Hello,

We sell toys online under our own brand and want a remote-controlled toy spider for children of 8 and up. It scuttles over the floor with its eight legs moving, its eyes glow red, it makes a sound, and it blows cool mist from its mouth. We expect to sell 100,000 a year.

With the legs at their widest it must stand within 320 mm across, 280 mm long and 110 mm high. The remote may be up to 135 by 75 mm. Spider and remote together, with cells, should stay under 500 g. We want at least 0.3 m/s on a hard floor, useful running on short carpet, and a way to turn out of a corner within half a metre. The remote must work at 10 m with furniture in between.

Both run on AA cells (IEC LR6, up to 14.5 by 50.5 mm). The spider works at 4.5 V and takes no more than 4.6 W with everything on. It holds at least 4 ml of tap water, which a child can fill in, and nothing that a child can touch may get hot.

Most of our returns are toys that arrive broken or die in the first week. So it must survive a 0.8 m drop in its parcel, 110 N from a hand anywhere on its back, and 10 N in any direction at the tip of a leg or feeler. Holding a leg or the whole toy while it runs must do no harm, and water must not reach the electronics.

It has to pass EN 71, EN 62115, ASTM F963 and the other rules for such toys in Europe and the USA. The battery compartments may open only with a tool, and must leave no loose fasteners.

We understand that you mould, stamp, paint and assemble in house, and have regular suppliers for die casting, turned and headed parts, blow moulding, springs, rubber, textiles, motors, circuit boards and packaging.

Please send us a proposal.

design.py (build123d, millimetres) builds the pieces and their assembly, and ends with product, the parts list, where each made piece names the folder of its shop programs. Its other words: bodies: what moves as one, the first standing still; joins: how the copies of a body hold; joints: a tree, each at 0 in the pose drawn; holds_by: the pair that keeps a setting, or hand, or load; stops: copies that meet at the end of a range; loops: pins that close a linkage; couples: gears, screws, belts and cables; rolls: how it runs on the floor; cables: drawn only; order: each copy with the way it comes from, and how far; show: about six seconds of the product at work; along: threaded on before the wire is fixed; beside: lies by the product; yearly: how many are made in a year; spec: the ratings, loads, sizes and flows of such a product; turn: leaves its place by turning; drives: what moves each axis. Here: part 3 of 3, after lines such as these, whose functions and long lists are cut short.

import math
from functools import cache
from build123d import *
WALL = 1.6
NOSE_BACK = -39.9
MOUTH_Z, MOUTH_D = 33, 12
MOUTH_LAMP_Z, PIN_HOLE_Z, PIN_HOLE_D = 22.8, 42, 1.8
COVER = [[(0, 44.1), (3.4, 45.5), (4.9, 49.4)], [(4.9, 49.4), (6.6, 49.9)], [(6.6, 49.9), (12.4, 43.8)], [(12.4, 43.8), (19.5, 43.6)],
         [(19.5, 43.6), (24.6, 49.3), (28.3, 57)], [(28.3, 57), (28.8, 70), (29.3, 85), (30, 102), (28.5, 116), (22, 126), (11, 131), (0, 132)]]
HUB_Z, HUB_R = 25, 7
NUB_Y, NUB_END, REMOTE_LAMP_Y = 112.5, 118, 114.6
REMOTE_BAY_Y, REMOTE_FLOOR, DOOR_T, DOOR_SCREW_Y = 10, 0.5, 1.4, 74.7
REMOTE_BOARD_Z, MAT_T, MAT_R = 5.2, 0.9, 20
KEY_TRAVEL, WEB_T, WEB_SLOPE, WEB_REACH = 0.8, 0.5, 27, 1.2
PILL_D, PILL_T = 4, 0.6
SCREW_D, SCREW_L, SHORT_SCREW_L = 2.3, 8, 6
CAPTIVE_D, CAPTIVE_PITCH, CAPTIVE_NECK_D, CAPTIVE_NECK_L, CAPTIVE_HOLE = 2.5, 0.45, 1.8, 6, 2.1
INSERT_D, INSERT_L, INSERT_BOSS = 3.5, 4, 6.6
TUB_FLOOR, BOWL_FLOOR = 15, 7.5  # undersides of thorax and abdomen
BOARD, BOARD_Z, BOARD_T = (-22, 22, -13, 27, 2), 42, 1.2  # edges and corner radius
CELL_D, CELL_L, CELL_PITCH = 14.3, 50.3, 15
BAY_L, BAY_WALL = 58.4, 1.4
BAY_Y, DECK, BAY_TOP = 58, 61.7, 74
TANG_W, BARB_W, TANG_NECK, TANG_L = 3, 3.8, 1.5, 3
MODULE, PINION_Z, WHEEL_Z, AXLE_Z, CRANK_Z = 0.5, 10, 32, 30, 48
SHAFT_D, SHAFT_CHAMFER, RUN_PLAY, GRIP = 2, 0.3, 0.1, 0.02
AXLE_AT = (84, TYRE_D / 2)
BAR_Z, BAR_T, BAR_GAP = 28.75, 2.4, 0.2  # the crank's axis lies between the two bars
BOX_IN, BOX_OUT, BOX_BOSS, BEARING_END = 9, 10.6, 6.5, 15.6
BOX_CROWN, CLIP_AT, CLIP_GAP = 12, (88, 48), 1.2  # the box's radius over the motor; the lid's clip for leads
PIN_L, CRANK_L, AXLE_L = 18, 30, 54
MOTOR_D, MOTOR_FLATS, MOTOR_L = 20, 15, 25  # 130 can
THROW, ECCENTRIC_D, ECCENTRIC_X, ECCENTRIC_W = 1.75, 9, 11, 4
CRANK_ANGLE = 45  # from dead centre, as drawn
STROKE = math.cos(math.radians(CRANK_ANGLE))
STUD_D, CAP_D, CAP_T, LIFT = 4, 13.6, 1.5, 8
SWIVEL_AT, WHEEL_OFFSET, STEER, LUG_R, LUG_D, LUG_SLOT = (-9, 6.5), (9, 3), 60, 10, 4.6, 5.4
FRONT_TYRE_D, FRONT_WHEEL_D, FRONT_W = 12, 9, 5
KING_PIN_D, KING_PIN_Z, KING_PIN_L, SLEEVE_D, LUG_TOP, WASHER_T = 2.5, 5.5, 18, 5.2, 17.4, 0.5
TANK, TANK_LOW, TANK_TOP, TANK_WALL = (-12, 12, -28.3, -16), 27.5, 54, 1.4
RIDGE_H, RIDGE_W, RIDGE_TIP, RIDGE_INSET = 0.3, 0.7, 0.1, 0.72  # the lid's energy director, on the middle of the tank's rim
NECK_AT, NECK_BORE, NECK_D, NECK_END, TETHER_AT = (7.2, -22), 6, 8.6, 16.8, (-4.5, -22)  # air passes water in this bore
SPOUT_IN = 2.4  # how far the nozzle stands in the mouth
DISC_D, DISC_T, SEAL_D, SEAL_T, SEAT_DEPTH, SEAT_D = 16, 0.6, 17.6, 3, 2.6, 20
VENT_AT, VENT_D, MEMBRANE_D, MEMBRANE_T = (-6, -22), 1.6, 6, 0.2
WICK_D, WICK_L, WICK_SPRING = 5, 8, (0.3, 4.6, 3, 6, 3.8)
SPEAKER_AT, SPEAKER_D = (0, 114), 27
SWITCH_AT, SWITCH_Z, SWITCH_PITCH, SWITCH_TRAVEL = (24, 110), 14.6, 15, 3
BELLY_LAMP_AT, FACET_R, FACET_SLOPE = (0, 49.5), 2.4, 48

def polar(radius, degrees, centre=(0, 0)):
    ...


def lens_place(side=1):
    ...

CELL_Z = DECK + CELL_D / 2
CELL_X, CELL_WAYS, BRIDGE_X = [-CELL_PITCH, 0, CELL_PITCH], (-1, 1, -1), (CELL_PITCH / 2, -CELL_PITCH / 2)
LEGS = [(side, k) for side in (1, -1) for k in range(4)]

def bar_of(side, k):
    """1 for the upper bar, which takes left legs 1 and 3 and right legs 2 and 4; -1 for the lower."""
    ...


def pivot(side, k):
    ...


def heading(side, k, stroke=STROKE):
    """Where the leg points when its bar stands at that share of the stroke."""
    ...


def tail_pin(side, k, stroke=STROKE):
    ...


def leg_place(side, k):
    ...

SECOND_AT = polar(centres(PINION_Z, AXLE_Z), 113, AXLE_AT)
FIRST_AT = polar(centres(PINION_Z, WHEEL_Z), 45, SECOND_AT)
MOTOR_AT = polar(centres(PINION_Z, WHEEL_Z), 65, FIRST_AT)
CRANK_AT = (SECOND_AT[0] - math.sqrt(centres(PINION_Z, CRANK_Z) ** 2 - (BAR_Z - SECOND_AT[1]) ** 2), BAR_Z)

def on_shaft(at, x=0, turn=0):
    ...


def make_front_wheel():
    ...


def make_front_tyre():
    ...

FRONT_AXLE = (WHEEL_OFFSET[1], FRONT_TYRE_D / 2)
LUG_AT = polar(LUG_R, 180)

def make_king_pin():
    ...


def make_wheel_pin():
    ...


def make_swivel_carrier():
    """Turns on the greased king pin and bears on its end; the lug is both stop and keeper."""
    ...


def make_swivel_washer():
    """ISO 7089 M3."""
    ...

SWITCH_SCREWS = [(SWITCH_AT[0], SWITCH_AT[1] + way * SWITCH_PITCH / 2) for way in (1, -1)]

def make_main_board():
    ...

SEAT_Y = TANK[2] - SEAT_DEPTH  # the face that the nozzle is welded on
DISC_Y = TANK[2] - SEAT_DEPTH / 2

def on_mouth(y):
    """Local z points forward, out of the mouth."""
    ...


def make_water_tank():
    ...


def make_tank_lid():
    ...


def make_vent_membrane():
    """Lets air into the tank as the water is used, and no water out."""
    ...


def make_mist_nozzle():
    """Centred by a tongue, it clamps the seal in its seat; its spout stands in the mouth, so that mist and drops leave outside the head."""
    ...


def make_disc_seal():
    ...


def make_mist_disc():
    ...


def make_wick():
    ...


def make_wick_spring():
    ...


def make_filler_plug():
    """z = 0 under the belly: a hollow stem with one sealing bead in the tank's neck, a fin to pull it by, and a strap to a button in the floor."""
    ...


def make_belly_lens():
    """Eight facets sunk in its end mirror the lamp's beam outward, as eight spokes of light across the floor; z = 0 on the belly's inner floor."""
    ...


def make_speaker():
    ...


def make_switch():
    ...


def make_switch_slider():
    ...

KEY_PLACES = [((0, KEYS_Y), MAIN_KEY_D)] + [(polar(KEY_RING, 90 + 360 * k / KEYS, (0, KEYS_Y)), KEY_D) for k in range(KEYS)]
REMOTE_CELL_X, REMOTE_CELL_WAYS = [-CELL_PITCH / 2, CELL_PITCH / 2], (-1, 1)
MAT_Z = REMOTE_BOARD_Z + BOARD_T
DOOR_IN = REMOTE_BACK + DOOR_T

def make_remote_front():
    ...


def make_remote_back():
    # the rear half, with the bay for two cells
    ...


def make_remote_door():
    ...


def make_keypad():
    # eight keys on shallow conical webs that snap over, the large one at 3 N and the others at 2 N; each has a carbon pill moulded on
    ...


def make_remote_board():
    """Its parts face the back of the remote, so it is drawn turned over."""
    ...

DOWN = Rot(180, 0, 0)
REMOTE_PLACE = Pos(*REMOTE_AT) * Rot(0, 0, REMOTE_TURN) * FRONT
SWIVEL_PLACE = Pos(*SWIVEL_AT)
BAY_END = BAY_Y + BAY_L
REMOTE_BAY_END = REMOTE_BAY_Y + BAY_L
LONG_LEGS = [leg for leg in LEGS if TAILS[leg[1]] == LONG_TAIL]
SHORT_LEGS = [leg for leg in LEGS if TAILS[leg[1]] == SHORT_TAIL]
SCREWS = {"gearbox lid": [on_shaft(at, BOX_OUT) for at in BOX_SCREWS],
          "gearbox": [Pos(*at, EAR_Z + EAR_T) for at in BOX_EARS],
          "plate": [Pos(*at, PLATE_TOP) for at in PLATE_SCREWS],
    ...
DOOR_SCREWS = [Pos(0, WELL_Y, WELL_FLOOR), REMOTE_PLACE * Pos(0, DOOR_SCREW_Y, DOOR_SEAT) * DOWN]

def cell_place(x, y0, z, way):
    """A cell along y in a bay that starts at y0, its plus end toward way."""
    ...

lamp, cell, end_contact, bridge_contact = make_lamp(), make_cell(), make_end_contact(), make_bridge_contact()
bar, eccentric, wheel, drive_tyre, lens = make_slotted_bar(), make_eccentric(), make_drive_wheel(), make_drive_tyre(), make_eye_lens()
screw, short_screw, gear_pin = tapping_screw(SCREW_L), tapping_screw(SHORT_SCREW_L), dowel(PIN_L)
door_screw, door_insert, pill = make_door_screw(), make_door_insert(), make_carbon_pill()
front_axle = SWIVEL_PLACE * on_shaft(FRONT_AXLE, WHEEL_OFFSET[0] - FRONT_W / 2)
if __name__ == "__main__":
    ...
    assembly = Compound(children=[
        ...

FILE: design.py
        on_shaft(CRANK_AT, -ECCENTRIC_X, CRANK_ANGLE) * Rot(0, 180, 0) * eccentric,  # Eccentric-2
        SWIVEL_PLACE * make_swivel_carrier(),  # Swivel carrier-1
        SWIVEL_PLACE * Pos(0, 0, KING_PIN_Z + KING_PIN_L / 2) * make_king_pin(),  # King pin-1
        SWIVEL_PLACE * Pos(*LUG_AT, LUG_TOP) * make_swivel_washer(),  # Swivel washer-1
        SWIVEL_PLACE * Pos(*LUG_AT, LUG_TOP + WASHER_T) * short_screw,  # Swivel screw-1
        front_axle * make_front_wheel(),  # Front wheel-1
        front_axle * Pos(0, 0, 1) * make_front_tyre(),  # Front tyre-1
        front_axle * Pos(0, 0, FRONT_W / 2) * make_wheel_pin(),  # Wheel pin-1
        Pos(0, 0, 0) * make_water_tank(),  # Water tank-1
        Pos(0, 0, TANK_TOP + RIDGE_H) * make_tank_lid(),  # Tank lid-1
        Pos(*VENT_AT, TANK_TOP + RIDGE_H + TANK_WALL) * make_vent_membrane(),  # Vent membrane-1
        on_mouth(SEAT_Y) * make_mist_nozzle(),  # Mist nozzle-1
        on_mouth(DISC_Y) * make_disc_seal(),  # Disc seal-1
        on_mouth(DISC_Y) * make_mist_disc(),  # Mist disc-1
        on_mouth(DISC_Y + DISC_T / 2 + WICK_L) * make_wick(),  # Wick-1
        on_mouth(DISC_Y + DISC_T / 2 + WICK_L + WICK_SPRING[4]) * make_wick_spring(),  # Wick spring-1
        Pos(*NECK_AT, TUB_FLOOR) * make_filler_plug(),  # Filler plug-1
        Pos(0, 0, BOARD_Z) * make_main_board(),  # Main board-1
        Pos(*SPEAKER_AT, BOWL_FLOOR + WALL + 0.8) * make_speaker(),  # Speaker-1
        Pos(*SWITCH_AT, SWITCH_Z) * make_switch(),  # Power switch-1
        Pos(SWITCH_AT[0], SWITCH_AT[1] - SWITCH_TRAVEL / 2, SWITCH_Z) * make_switch_slider(),  # Switch slider-1
        Pos(*BELLY_LAMP_AT, BOWL_FLOOR + WALL) * make_belly_lens(),  # Belly lens-1
        Pos(*BELLY_LAMP_AT, BOWL_FLOOR + WALL + 5.4) * DOWN * lamp,  # Belly lamp-1
        *[cell_place(x, BAY_Y, CELL_Z, way) * cell for x, way in zip(CELL_X, CELL_WAYS)],  # Cell
        Pos(CELL_X[0], BAY_Y, DECK) * end_contact,  # End contact-1
        Pos(CELL_X[2], BAY_END, DECK) * Rot(0, 0, 180) * end_contact,  # End contact-2
        Pos(BRIDGE_X[0], BAY_Y, DECK) * bridge_contact,  # Bridge contact-1
        Pos(BRIDGE_X[1], BAY_END, DECK) * Rot(0, 0, 180) * bridge_contact,  # Bridge contact-2
        REMOTE_PLACE * make_remote_front(),  # Remote front-1
        REMOTE_PLACE * make_remote_back(),  # Remote back-1
        REMOTE_PLACE * make_remote_door(),  # Remote door-1
        REMOTE_PLACE * Pos(0, 0, MAT_Z) * make_keypad(),  # Keypad-1
        *[REMOTE_PLACE * Pos(*at, MAT_Z + KEY_TRAVEL) * pill for at, _ in KEY_PLACES],  # Carbon pill
        REMOTE_PLACE * Pos(0, 0, MAT_Z) * Rot(0, 180, 0) * make_remote_board(),  # Remote board-1
        REMOTE_PLACE * Pos(0, REMOTE_LAMP_Y, 0) * Rot(-90, 0, 0) * lamp,  # Remote lamp-1
        *[REMOTE_PLACE * cell_place(x, REMOTE_BAY_Y, REMOTE_FLOOR - CELL_D / 2, way) * cell for x, way in zip(REMOTE_CELL_X, REMOTE_CELL_WAYS)],  # Remote cell
        *[REMOTE_PLACE * Pos(x, REMOTE_BAY_Y, REMOTE_FLOOR) * Rot(0, 180, 0) * end_contact for x in REMOTE_CELL_X],  # End contact
        REMOTE_PLACE * Pos(0, REMOTE_BAY_END, REMOTE_FLOOR) * DOWN * bridge_contact,  # Bridge contact-3
        *[place * screw for places in SCREWS.values() for place in places],  # Screw
        *[Pos(*at, SWITCH_Z + 0.5) * short_screw for at in SWITCH_SCREWS],  # Switch screw
        *[place * door_screw for place in DOOR_SCREWS],  # Door screw
        *[place * Pos(0, 0, -CAPTIVE_NECK_L) * door_insert for place in DOOR_SCREWS],  # Door insert
    ])


# ================================================================ product
UP, BELOW, LEFT, RIGHT, AHEAD = [0, 0, 1], [0, 0, -1], [1, 0, 0], [-1, 0, 0], [0, -1, 0]
FLOCK = "#36383b paint"
GLOSS, INSIDE = "#2b2d30 plastic", "#f0ede2 plastic"


def made(name, material, finish, **more):
    return {name: {"folder": name.lower().replace(" ", "_"), "material": material, "finish": finish, **more}}


def copies(name, *numbers):
    return [f"{name}-{n}" for n in numbers]

def screws(job):
    jobs = [name for name, places in SCREWS.items() for _ in places]
    return [f"Screw-{n}" for n, name in enumerate(jobs, 1) if name == job]


def leg_name(side, k):
    return f"{'left' if side > 0 else 'right'} leg {k + 1}"


def leg_copy(n):
    return f"Leg-{LEGS.index(n) + 1}"


def cap_copies(n):
    return copies("Hub cap", 2 * LEGS.index(n) + 1, 2 * LEGS.index(n) + 2)


def lever_copy(n):
    return f"Long lever-{LONG_LEGS.index(n) + 1}" if n in LONG_LEGS else f"Short lever-{SHORT_LEGS.index(n) + 1}"


def spot(place, *point):
    return list((place * Pos(*point)).position)


def toward(place, *way):
    return list(Vector(spot(place, *way)) - place.position)


def put(names, way, travel, **more):
    return {"put": [names] if isinstance(names, str) else names, "from": way, "travel": travel, **more}


def group(name, first, *steps):
    return {"group": name, "steps": [{"put": [first] if isinstance(first, str) else first}, *steps]}


def wire(d, colour, *points):
    """A lead that stays on the body, through the given points."""
    ways = [Vector(points[min(k + 1, len(points) - 1)]) - Vector(points[max(k - 1, 0)]) for k in range(len(points))]
    return {"d": d, "finish": f"{colour} plastic", "through": [["body", list(p), list(way.normalized())] for p, way in zip(points, ways)]}


BARS = {1: "upper bar", -1: "lower bar"}
PILLS = copies("Carbon pill", *range(1, len(KEY_PLACES) + 1))
REMOTE_BACK_WAY = toward(REMOTE_PLACE, 0, 0, -1)
MOTOR_NAME = "130-size brushed DC motor, 4.5 V 2 W, 7000 rpm at 1.2 mN m, with knurled shaft and 100 nF suppression capacitor"
SWITCH_NAME = "slide switch, 2 A, with two screw ears 15 mm apart"
RATIO = (WHEEL_Z / PINION_Z) ** 2 * AXLE_Z / PINION_Z
GEAR_EFFICIENCY = 0.73
# Keyed sockets on the main board: the middle between their two pins, and their series, which only lamps share along one edge; then the remote board's wire holes
PITCHES = {"XH": 2.5, "EH": 2.5, "PH": 2, "ZH": 1.5, "PicoBlade": 1.25}
SOCKETS = {"battery": (11.2, 22.5, "XH"), "speaker": (-12, 22.5, "PicoBlade"), "motor": (-5.5, 22.5, "PH"), "mist": (5.5, -9.3, "PicoBlade"), "belly lamp": (-17.8, 22.5, "ZH"),
           "right eye": (-10.5, -9.3, "ZH"), "mouth lamp": (-2.5, -9.3, "ZH"), "left eye": (13.5, -9.3, "ZH"), "switch": (2.5, 22.5, "EH")}
REMOTE_SUPPLY_PADS, REMOTE_LAMP_PADS = [(-10.5, 64.2), (10.5, 64.2)], [(-1.27, 104.5), (1.27, 104.5)]


def plugged(socket, way, d, colour, *points):
    """A lead that ends in one side of a plug on the main board."""
    x, y, series = SOCKETS[socket]
    return wire(d, colour, *points, *[(x + way * PITCHES[series] / 2, y, BOARD_Z + BOARD_T + z) for z in (8, 4, 0)])


def twin(socket, d, colours, *points):
    """Two leads side by side to one plug; each point is its middle and the step to the first lead."""
    return [plugged(socket, way, d, colour, *(tuple(Vector(p) + Vector(step) * way) for p, step in points)) for way, colour in zip((1, -1), colours)]


def eye_leads(side):
    """They loop back over the board, so that they are plugged in with the head held off."""
    ends = lens_place(side) * Pos(0, 0, -7.4)
    x = SOCKETS["left eye" if side > 0 else "right eye"][0]
    return twin("left eye" if side > 0 else "right eye", 0.7, ("red", "black"), (ends.position, toward(ends, 1.2, 0, 0)),
                ((side * 16.5, -15.5, 50), (0.6, side * 0.3, 0)), ((side * 20.5, -8, 54), ACROSS), ((side * 22, 5, 55), ACROSS), ((side * 17, 14, 58), (0, 0, 0.6)),
                ((side * 11, 7, 62), ACROSS), ((x, -5, 59), (0.9, 0, 0)))


def remote_lead(d, colour, *points):
    return wire(d, colour, *(spot(REMOTE_PLACE, *p) for p in points))


ACROSS, TANG_Z, SWITCH_TAG_Z = (0.6, 0, 0), DECK - TANG_L + 0.3, SWITCH_Z + 7.7
CABLES = [
    # the battery plug hangs out of the abdomen's front and is put in before the head goes on
    plugged("battery", 1, 1.1, "red", (CELL_X[0], BAY_Y + 0.2, TANG_Z), (CELL_X[0], BAY_Y + 4, 56.5), (-8, 69, 56), (4, 67, 56), (11, 54, 56), (11, 36, 54.5), (12, 27, 56)),
    plugged("battery", -1, 1.1, "black", (CELL_X[2], BAY_END - 0.2, TANG_Z), (CELL_X[2], BAY_END - 4, 56.8), (26, 98, 56), (26, 80, 56), (13, 62, 54), (9.4, 50, 55), (9.4, 36, 54.5), (9.9, 27, 56)),
    *twin("switch", 1.1, ("orange", "orange"), ((SWITCH_AT[0], SWITCH_AT[1] + 1.5, SWITCH_TAG_Z), (0, 1.5, 0)), ((SWITCH_AT[0], SWITCH_AT[1] + 1, 31), (0.4, 1, 0)), ((19, 104, 44), ACROSS),
          ((14.8, CLIP_AT[0] + 4, CLIP_AT[1]), ACROSS), ((14.8, CLIP_AT[0] - 4, CLIP_AT[1]), ACROSS), ((13, 58, 48), ACROSS), ((4, 36, 54), ACROSS), ((2.6, 27, 56), (1.1, 0, 0))),
    *twin("motor", 1.1, ("yellow", "blue"), ((-BOX_OUT - MOTOR_L - 1.5, MOTOR_AT[0], MOTOR_AT[1] + 5.9), (0, 3.5, 0)), ((-36.5, MOTOR_AT[0] - 2, 51.5), (0, 2.5, 0)),
          ((-29, 78, 53), (0.6, 0.4, 0)), ((-19, 58, 53), ACROSS), ((-7, 36, 55), ACROSS), ((-5.7, 27, 56), (0.9, 0, 0))),
    *twin("speaker", 0.7, ("white", "grey"), ((SPEAKER_AT[0] + 10, SPEAKER_AT[1], 12.9), (0, 2, 0)), ((11, SPEAKER_AT[1] - 0.5, 20), (0.4, 1, 0)), ((12.5, 107, 42), ACROSS),
          ((12.2, CLIP_AT[0] + 4, CLIP_AT[1]), ACROSS), ((12.2, CLIP_AT[0] - 4, CLIP_AT[1]), ACROSS), ((11.5, 70, 49.5), ACROSS), ((1, 52, 50), ACROSS), ((-9, 36, 52), ACROSS), ((-11.6, 27, 55), ACROSS)),
    *twin("belly lamp", 0.7, ("red", "black"), ((*BELLY_LAMP_AT, 18.3), (1.2, 0, 0)), ((0, 48.5, 26), ACROSS), ((-3, 45, 39), ACROSS), ((-12, 35, 49), ACROSS), ((-16.5, 27, 53.5), ACROSS)),
    *twin("mist", 0.5, ("red", "black"), ((0, DISC_Y - DISC_T / 2 - 0.25, MOUTH_Z + DISC_D / 2 - 1.5), (0.5, 0, 0)), ((0, DISC_Y - DISC_T / 2 - 0.25, 45), (0.5, 0, 0)), ((0.5, -29.8, 54), (0.5, 0, 0)),
          ((2, -25, 58), (0.5, 0, 0)), ((5, -13.5, 57), ACROSS)),
    *twin("mouth lamp", 0.6, ("blue", "black"), ((0, NOSE_BACK + 4.8, MOUTH_LAMP_Z), (0.6, 0, 0.2)), ((-4, -34.2, 24.6), (0, 0.5, 0)), ((-7.2, -34.3, 31), (0, 0.5, 0)),
          ((-7.2, -34, 40), (0, 0.5, 0)), ((-6.5, -31, 53), (0.4, 0.3, 0)), ((-5, -25, 58), (0.5, 0, 0)), ((-3, -13.5, 57), (0.8, 0, 0))),
    *eye_leads(1), *eye_leads(-1),
    # the remote's supply leads are folded twice, so that its halves lie side by side for soldering
    *[remote_lead(0.8, colour, (x, REMOTE_BAY_Y + 0.2, REMOTE_FLOOR + 2.6), (x, 16, 3.2), (x * 1.2, 46, 3.2), (x * 0.75, 51, 4), (x * 0.3, 46, 5), (x * 0.3, 22, 6), (x * 0.85, 17, 6),
                  (x * 1.4, 22, 6), (pad[0], 46, 5), (pad[0], 58, 3.6), (*pad, REMOTE_BOARD_Z - 0.4))
      for x, pad, colour in zip(REMOTE_CELL_X, REMOTE_SUPPLY_PADS, ("red", "black"))],
    *[remote_lead(0.5, colour, (x, REMOTE_LAMP_Y - 3.8, 0), (x, 108, 0.6), (x, y + 0.4, 3), (x, y, REMOTE_BOARD_Z)) for (x, y), colour in zip(REMOTE_LAMP_PADS, ("red", "black"))]]

product = {
    "name": "Remote-controlled walking spray spider toy",
    "yearly": 100000,
    "pieces": {
        **made("Belly chassis", "ABS", GLOSS), **made("Top plate", "ABS", GLOSS),
        **made("Head shell", "ABS", FLOCK), **made("Abdomen shell", "ABS", FLOCK), **made("Battery cover", "ABS", FLOCK),
        **made("Eye lens", "PC", "#e0202a plastic"), **made("Feeler", "ABS", GLOSS), **made("Leg", "ABS", GLOSS), **made("Hub cap", "ABS", GLOSS),
        **made("Long lever", "acetal (POM)", GLOSS), **made("Short lever", "acetal (POM)", GLOSS), **made("Slotted bar", "acetal (POM)", INSIDE),
        **made("Gearbox", "acetal (POM)", "#55585c plastic"), **made("Gearbox lid", "acetal (POM)", "#55585c plastic"),
        **made("Motor pinion", "PA6", INSIDE), **made("First gear", "acetal (POM)", INSIDE), **made("Second gear", "PA6", INSIDE),
        **made("Axle gear", "acetal (POM)", INSIDE), **made("Crank gear", "acetal (POM)", INSIDE),
        **made("Clutch hub", "PA6", INSIDE), **made("Clutch collar", "acetal (POM)", INSIDE), **made("Clutch spring", "spring steel", "steel"),
        **made("Eccentric", "PA6", INSIDE),
        **made("Crank shaft", "cold-heading steel C10C", "nickel"), **made("Drive axle", "bolt steel 23MnB4", "nickel"),
        **made("Wheel pin", "cold-heading steel C10C", "nickel"), **made("King pin", "bolt steel 23MnB4", "nickel"),
        **made("Drive wheel", "ABS", GLOSS), **made("Drive tyre", "TPE", "black rubber"),
        **made("Swivel carrier", "acetal (POM)", GLOSS),
        **made("Front wheel", "ABS", GLOSS), **made("Front tyre", "TPE", "black rubber"),
        **made("Water tank", "ABS", GLOSS), **made("Tank lid", "ABS", GLOSS), **made("Mist nozzle", "ABS", GLOSS),
        **made("Disc seal", "silicone", "#e8e8e4 plastic"), **made("Filler plug", "silicone", "black rubber"), **made("Wick spring", "stainless steel 304", "steel"),
        **made("Belly lens", "PC", "clear"), **made("Main board", "FR4", "green plastic"), **made("Remote board", "FR4", "green plastic"),
        **made("End contact", "spring steel", "nickel", flexible=True), **made("Bridge contact", "spring steel", "nickel", flexible=True),
        **made("Remote front", "ABS", "#36383b plastic"), **made("Remote back", "ABS", "#36383b plastic"), **made("Remote door", "ABS", "#36383b plastic"),
        **made("Keypad", "silicone", "#f2f2f2 plastic"),
        "Motor": {"bought": MOTOR_NAME, "finish": "zinc steel", "material": "steel", "grams": 16},
        "Motor shaft": {"bought": MOTOR_NAME, "finish": "steel", "material": "steel", "grams": 0.8},
        "Gear pin": {"bought": f"ISO2338 {SHAFT_D}x{PIN_L}"},
        "Mist disc": {"bought": "ultrasonic mesh atomiser disc 16 mm, 110 kHz, 1.5 W", "finish": "steel", "material": "stainless steel", "grams": 0.5},
        "Vent membrane": {"bought": "self-adhesive ePTFE vent 6 mm", "finish": "white plastic", "material": "PTFE", "grams": 0.01},
        "Wick": {"bought": "cotton wick 5 x 8", "finish": "#f4f1e8 plastic", "material": "felt", "grams": 0.1},
        "Speaker": {"bought": "speaker 27 mm, 8 ohm 0.25 W", "finish": "zinc steel", "material": "steel", "grams": 5},
        "Power switch": {"bought": SWITCH_NAME, "finish": "zinc steel", "material": "steel", "grams": 0.8},
        "Switch slider": {"bought": SWITCH_NAME, "finish": "black plastic", "material": "PA6", "grams": 0.2},
        "Eye lamp": {"bought": "LED 3", "finish": "red plastic"}, "Mouth lamp": {"bought": "LED 3", "finish": "clear"},
        "Belly lamp": {"bought": "LED 3", "finish": "clear"}, "Remote lamp": {"bought": "LED 3", "finish": "clear"},
        "Cell": {"bought": "CELL AA", "grams": 23}, "Remote cell": {"bought": "CELL AA", "grams": 23},
        "Carbon pill": {"bought": f"conductive carbon pill {PILL_D} x {PILL_T}, under 100 ohm", "finish": "black rubber", "material": "silicone", "grams": 0.01},
        "Door screw": {"bought": f"captive screw M{CAPTIVE_D}x{CAPTIVE_NECK_L + INSERT_L} with necked shank", "finish": "zinc steel", "material": "steel", "grams": 0.45,
                       "threads": [{"male": True, "d": CAPTIVE_D, "pitch": CAPTIVE_PITCH, "from": [0, 0, -CAPTIVE_NECK_L], "to": [0, 0, -CAPTIVE_NECK_L - INSERT_L]}]},
        "Door insert": {"bought": f"INSERT M{CAPTIVE_D}x{INSERT_L}"},
        "Swivel washer": {"bought": "ISO7089 M3"},
        "Screw": {"bought": f"TAPPING {SCREW_D}x{SCREW_L}"}, **{name: {"bought": f"TAPPING {SCREW_D}x{SHORT_SCREW_L}"} for name in ("Switch screw", "Swivel screw")}},
    "bodies": {
        "body": ["Belly chassis-1"],
        "rotor": ["Motor shaft-1", "Motor pinion-1"], "first gear": ["First gear-1"], "second gear": ["Second gear-1"],
        "axle": ["Drive axle-1", "Axle gear-1", *copies("Drive wheel", 1, 2), *copies("Drive tyre", 1, 2)],
        "crank": ["Crank shaft-1", "Crank gear-1", "Clutch hub-1", "Clutch spring-1", "Clutch collar-1", *copies("Eccentric", 1, 2)],
        BARS[1]: ["Slotted bar-1"], BARS[-1]: ["Slotted bar-2"],
        "carrier": ["Swivel carrier-1", "Swivel washer-1", "Swivel screw-1", "Wheel pin-1"], "front wheel": ["Front wheel-1", "Front tyre-1"],
        "slider": ["Switch slider-1"],
        **{f"{leg_name(*n)} lever": [lever_copy(n)] for n in LEGS}, **{leg_name(*n): [leg_copy(n), *cap_copies(n)] for n in LEGS}},
    "joins": [
        *[[cap, leg_copy(n), "glue"] for n in LEGS for cap in cap_copies(n)],
        *[[f"Feeler-{n}", "Belly chassis-1", "glue"] for n in (1, 2)],
        *[[f"Eye lens-{n}", "Head shell-1", "glue"] for n in (1, 2)], *[[f"Eye lamp-{n}", f"Eye lens-{n}", "glue"] for n in (1, 2)],
        ["Mouth lamp-1", "Head shell-1", "glue"], ["Belly lens-1", "Belly chassis-1", "glue"], ["Belly lamp-1", "Belly lens-1", "glue"],
        ["Speaker-1", "Belly chassis-1", "glue"], ["Motor-1", "Gearbox-1", "press"], ["Motor pinion-1", "Motor shaft-1", "press"],
        *[[piece, "Drive axle-1", "press"] for piece in ("Axle gear-1", "Drive wheel-1", "Drive wheel-2")],
        *[[f"Drive tyre-{n}", f"Drive wheel-{n}", "press"] for n in (1, 2)], ["Front tyre-1", "Front wheel-1", "press"], ["Wheel pin-1", "Swivel carrier-1", "press"],
        *[[piece, "Crank shaft-1", "press"] for piece in ("Clutch hub-1", "Clutch collar-1", "Eccentric-1", "Eccentric-2")],
        ["Tank lid-1", "Water tank-1", "weld"], ["Vent membrane-1", "Tank lid-1", "glue"], ["Mist nozzle-1", "Water tank-1", "glue"],
        ["Water tank-1", "Belly chassis-1", "glue"], ["King pin-1", "Belly chassis-1", "press"],
        ["Door insert-1", "Abdomen shell-1", "press"], ["Door insert-2", "Remote back-1", "press"], *[["Keypad-1", pill, "overmould"] for pill in PILLS],
        ["Filler plug-1", "Water tank-1", "press"],
        *[[piece, "Abdomen shell-1", "snap"] for piece in copies("End contact", 1, 2) + copies("Bridge contact", 1, 2)],
        *[[piece, "Remote back-1", "snap"] for piece in copies("End contact", 3, 4) + ["Bridge contact-3"]]],
    "joints": [
        *[{"name": name, "type": "hinge", "on": "body", "moves": moves, "at": [0, *at], "axis": LEFT} for name, moves, at in (
            ("drive axle", "axle", AXLE_AT), ("second gear", "second gear", SECOND_AT), ("first gear", "first gear", FIRST_AT), ("motor", "rotor", MOTOR_AT), ("leg crank", "crank", CRANK_AT))],
        *[{"name": name, "type": "slide", "on": "body", "moves": name, "at": [0, 0, BAR_Z], "axis": [0, 1, 0], "range": sorted(way * THROW * (end - STROKE) for end in (1, -1))} for way, name in BARS.items()],
        *[{"name": f"{leg_name(*n)} swing", "type": "hinge", "on": "body", "moves": f"{leg_name(*n)} lever", "at": [*pivot(*n), HUB_Z], "axis": UP,
           "range": sorted(heading(*n, end) - heading(*n) for end in (1, -1))} for n in LEGS],
        # a leg that meets an obstacle rides up about its hub, and its weight lays it back on the lever's nose
        *[{"name": f"{leg_name(*n)} lift", "type": "hinge", "on": f"{leg_name(*n)} lever", "moves": leg_name(*n), "at": spot(leg_place(*n), 0, 0, 0),
           "axis": toward(leg_place(*n), 0, -1, 0), "range": [0, LIFT]} for n in LEGS],
        # the wheel runs dry, 9 beside the king pin: its drag, about 2.4 times the pin's friction, holds the carrier straight going forward and swings it round in reverse
        {"name": "steering", "type": "hinge", "on": "body", "moves": "carrier", "at": [*SWIVEL_AT, TUB_FLOOR], "axis": UP, "range": [-STEER, 0], "holds_by": "load"},
        {"name": "front wheel", "type": "hinge", "on": "carrier", "moves": "front wheel", "at": spot(SWIVEL_PLACE, WHEEL_OFFSET[0], *FRONT_AXLE), "axis": LEFT},
        {"name": "power", "type": "slide", "on": "body", "moves": "slider", "at": [*SWITCH_AT, SWITCH_Z], "axis": [0, 1, 0], "range": [0, SWITCH_TRAVEL],
         "holds_by": ["Switch slider-1", "Power switch-1"]}],
    "stops": [*[{"joint": f"{leg_name(*n)} lift", "at": at, "between": [leg_copy(n), lever_copy(n)]} for n in LEGS for at in (0, LIFT)],
              *[{"joint": "steering", "at": at, "between": ["Swivel carrier-1", "Belly chassis-1"]} for at in (-STEER, 0)],
              *[{"joint": "power", "at": at, "between": ["Switch slider-1", "Power switch-1"]} for at in (0, SWITCH_TRAVEL)]],
    "couples": [
        {"follows": "second gear", "drive": "drive axle", "ratio": -AXLE_Z / PINION_Z, "between": ["Second gear-1", "Axle gear-1"]},
        {"follows": "first gear", "drive": "second gear", "ratio": -WHEEL_Z / PINION_Z, "between": ["First gear-1", "Second gear-1"]},
        {"follows": "motor", "drive": "first gear", "ratio": -WHEEL_Z / PINION_Z, "between": ["Motor pinion-1", "First gear-1"]},
        {"follows": "leg crank", "drive": "second gear", "ratio": -PINION_Z / CRANK_Z, "between": ["Crank gear-1", "Second gear-1"]}],
    "loops": [
        *[{"between": [name, "crank"], "type": "slot", "at": [way * (ECCENTRIC_X + ECCENTRIC_W / 2), *polar(way * THROW, CRANK_ANGLE, CRANK_AT)], "axis": LEFT, "along": UP} for way, name in BARS.items()],
        *[{"between": [BARS[bar_of(*n)], f"{leg_name(*n)} lever"], "type": "slot", "at": [*tail_pin(*n), BAR_Z + bar_of(*n) * (BAR_GAP + BAR_T) / 2], "axis": UP, "along": LEFT} for n in LEGS]],
    "rolls": {"along": AHEAD, "wheels": [["drive axle", "Drive tyre-1"], ["front wheel", "Front tyre-1"]], "driven_by": "drive axle"},
    "drives": [{"joint": "drive axle", "by": ["Motor-1", "Motor shaft-1"], "rated": round(0.0012 * RATIO * GEAR_EFFICIENCY, 3), "peak": round(0.004 * RATIO * GEAR_EFFICIENCY, 3),
                "speed": round(7000 * 6 / RATIO), "brake": False}],
    "beside": ["Remote front-1", "Remote back-1", *copies("Remote cell", 1, 2)],
    # Rails: 4.5 V from three AA cells through a reverse-polarity MOSFET, a 1.5 A resettable fuse and the slide switch, 1 A with all running;
    # 3 V, 60 mA from a regulator for controller, radio, eye lamps and belly lamp. Motor: H-bridge, 1.8 A, and a 0.5 A resettable fuse that
    # opens when it stalls; yellow and blue pair. Mist disc: MOSFET and three-pin step-up choke at 110 kHz, 0.3 A,
    # and a shunt resistor by which the controller reads its current and cuts it off when dry.
    # Speaker: MOSFET and series resistor. Lamps: a resistor each, on three controller pins; the mouth
    # lamp is fed from 4.5 V. The slide switch, on the orange pair, cuts everything.
    # Remote: 3 V, 30 mA from two AA cells through a resettable fuse and a reverse-polarity MOSFET; eight keys that wake the controller, 2.4 GHz link.
    "cables": CABLES,
    "order": [
        {"put": ["Belly chassis-1"]},
        group("front wheel", "Front wheel-1", put("Front tyre-1", LEFT, 8)),
        group("swivel", "Swivel carrier-1", put("@front wheel", BELOW, 15), put("Wheel pin-1", LEFT, 15)),
        put("King pin-1", BELOW, 15), put("@swivel", BELOW, 15), put("Swivel washer-1", UP, 25), put("Swivel screw-1", UP, 25),
        put(["Belly lens-1", "Speaker-1"], UP, 45), put("Belly lamp-1", UP, 40),
        put(["Power switch-1", "Switch slider-1"], UP, 50), put(copies("Switch screw", 1, 2), UP, 45),
        group("motor", ["Motor-1", "Motor shaft-1"], put("Motor pinion-1", LEFT, 12)),
        group("axle", "Drive axle-1", put("Axle gear-1", LEFT, 30)),
        group("crank", "Crank shaft-1", put("Clutch hub-1", LEFT, 15), put("Crank gear-1", RIGHT, 22), put("Clutch spring-1", RIGHT, 20), put("Clutch collar-1", RIGHT, 15)),
        group("left wheel", "Drive wheel-1", put("Drive tyre-1", LEFT, 10)),
        group("right wheel", "Drive wheel-2", put("Drive tyre-2", RIGHT, 10)),
        # bores and teeth are greased; gear, hub, collar, eccentrics and wheels are each pressed home on a shoulder
        group("gearbox", "Gearbox-1", put("@motor", RIGHT, 30), put(copies("Gear pin", 1, 2), LEFT, 25), put("First gear-1", LEFT, 25), put("Second gear-1", LEFT, 25),
              put("@axle", LEFT, 40), put("@crank", LEFT, 30),
              put("Gearbox lid-1", LEFT, 25), put(screws("gearbox lid"), LEFT, 25), put("Eccentric-1", LEFT, 20), put("Eccentric-2", RIGHT, 30),
              put("@left wheel", LEFT, 20), put("@right wheel", RIGHT, 30)),
        put("@gearbox", UP, 55), put(screws("gearbox"), UP, 45),
        *[group(leg_name(*n), lever_copy(n), put(leg_copy(n), UP, 30), *[put(cap, toward(leg_place(*n), 0, way, 0), 6) for cap, way in zip(cap_copies(n), (1, -1))]) for n in LEGS],
        # each leg stands by itself in its socket, within half of what the lead-ins of bars and top plate take up
        *[put(f"@{leg_name(*n)}", UP, 60) for n in LEGS], put(copies("Feeler", 1, 2), UP, 25),
        put("Slotted bar-2", UP, 35), put("Slotted bar-1", UP, 35), put("Top plate-1", UP, 20), put(screws("plate"), UP, 20),
        group("mist disc", "Mist disc-1", put("Disc seal-1", AHEAD, 6)),
        group("tank", "Water tank-1", put("Tank lid-1", UP, 8), put("Vent membrane-1", UP, 5), put("Wick spring-1", AHEAD, 20), put("Wick-1", AHEAD, 15),
              put("@mist disc", AHEAD, 8), put("Mist nozzle-1", AHEAD, 8)),
        put("@tank", UP, 35), put(screws("tank"), UP, 30), put("Filler plug-1", BELOW, 10),
        put("Main board-1", UP, 20), put(screws("board"), UP, 20),
        group("abdomen", "Abdomen shell-1", put("Door insert-1", UP, 20), put(copies("End contact", 1, 2) + copies("Bridge contact", 1, 2), UP, 35)),
        put("@abdomen", UP, 50), put(screws("abdomen"), BELOW, 50),
        *[group(f"eye {n}", f"Eye lens-{n}", put(f"Eye lamp-{n}", toward(lens_place(side), 0, 0, -1), 8)) for n, side in ((1, 1), (2, -1))],
        group("head", "Head shell-1", *[{"put": [f"@eye {n}"], "path": [toward(lens_place(side), 0, 0, -5), [0, 0, -30]]} for n, side in ((1, 1), (2, -1))],
              put("Mouth lamp-1", [0, 1, 0], 8)),
        # all plugs are in reach until the head is hooked over the nozzle and swung down
        {"put": ["@head"], "turn": {"at": [0, NOSE_BACK - SPOUT_IN / 2, MOUTH_Z], "axis": LEFT, "angle": 4}, "path": [[0, -8.5, 0], [0, 0, 50]]}, put(screws("head"), BELOW, 30),
        put(copies("Cell", 1, 2, 3), UP, 40),
        {"put": ["Battery cover-1"], "turn": {"at": [0, COVER[-1][-1][1], 72], "axis": RIGHT, "angle": 15}, "path": [[0, -3, 2], [0, 0, 40]]}, put("Door screw-1", UP, 20),
        group("keypad", PILLS, put("Keypad-1", toward(REMOTE_PLACE, 0, 0, 1), 8)),
        group("remote back", "Remote back-1", put("Door insert-2", REMOTE_BACK_WAY, 15), put(copies("End contact", 3, 4) + ["Bridge contact-3"], REMOTE_BACK_WAY, 25)),
        group("remote", "Remote front-1", put("@keypad", REMOTE_BACK_WAY, 20), put("Remote board-1", REMOTE_BACK_WAY, 15), put("Remote lamp-1", REMOTE_BACK_WAY, 10),
              put("@remote back", REMOTE_BACK_WAY, 15), put(screws("remote"), REMOTE_BACK_WAY, 25), put(copies("Remote cell", 1, 2), REMOTE_BACK_WAY, 20),
              {"put": ["Remote door-1"], "turn": {"at": spot(REMOTE_PLACE, 0, REMOTE_BAY_Y - BAY_WALL, DOOR_IN), "axis": toward(REMOTE_PLACE, -1, 0, 0), "angle": 8},
               "path": [toward(REMOTE_PLACE, 0, 2.5, -0.4), toward(REMOTE_PLACE, 0, 0, -15)]}, put("Door screw-2", REMOTE_BACK_WAY, 15)),
        put("@remote", UP, 20)],
    "show": [{"light": True, "seconds": 0.5}, {"move": {"drive axle": 1152}, "seconds": 3, "steady": True}, {"move": {"steering": -STEER}, "seconds": 0.5},
             {"move": {"drive axle": 576}, "seconds": 1.5, "steady": True}, {"move": {"steering": 0}, "seconds": 0.5}],
    "spec": {"grams": 420, "volts": 4.5, "watts": 4.6, "use": "toy",
             "flows": [{"of": "water", "bar": 0.004, "in": [*NECK_AT, TUB_FLOOR + 8], "out": [0, DISC_Y + 0.8, MOUTH_Z - WICK_D / 2 - 1]}]},
}
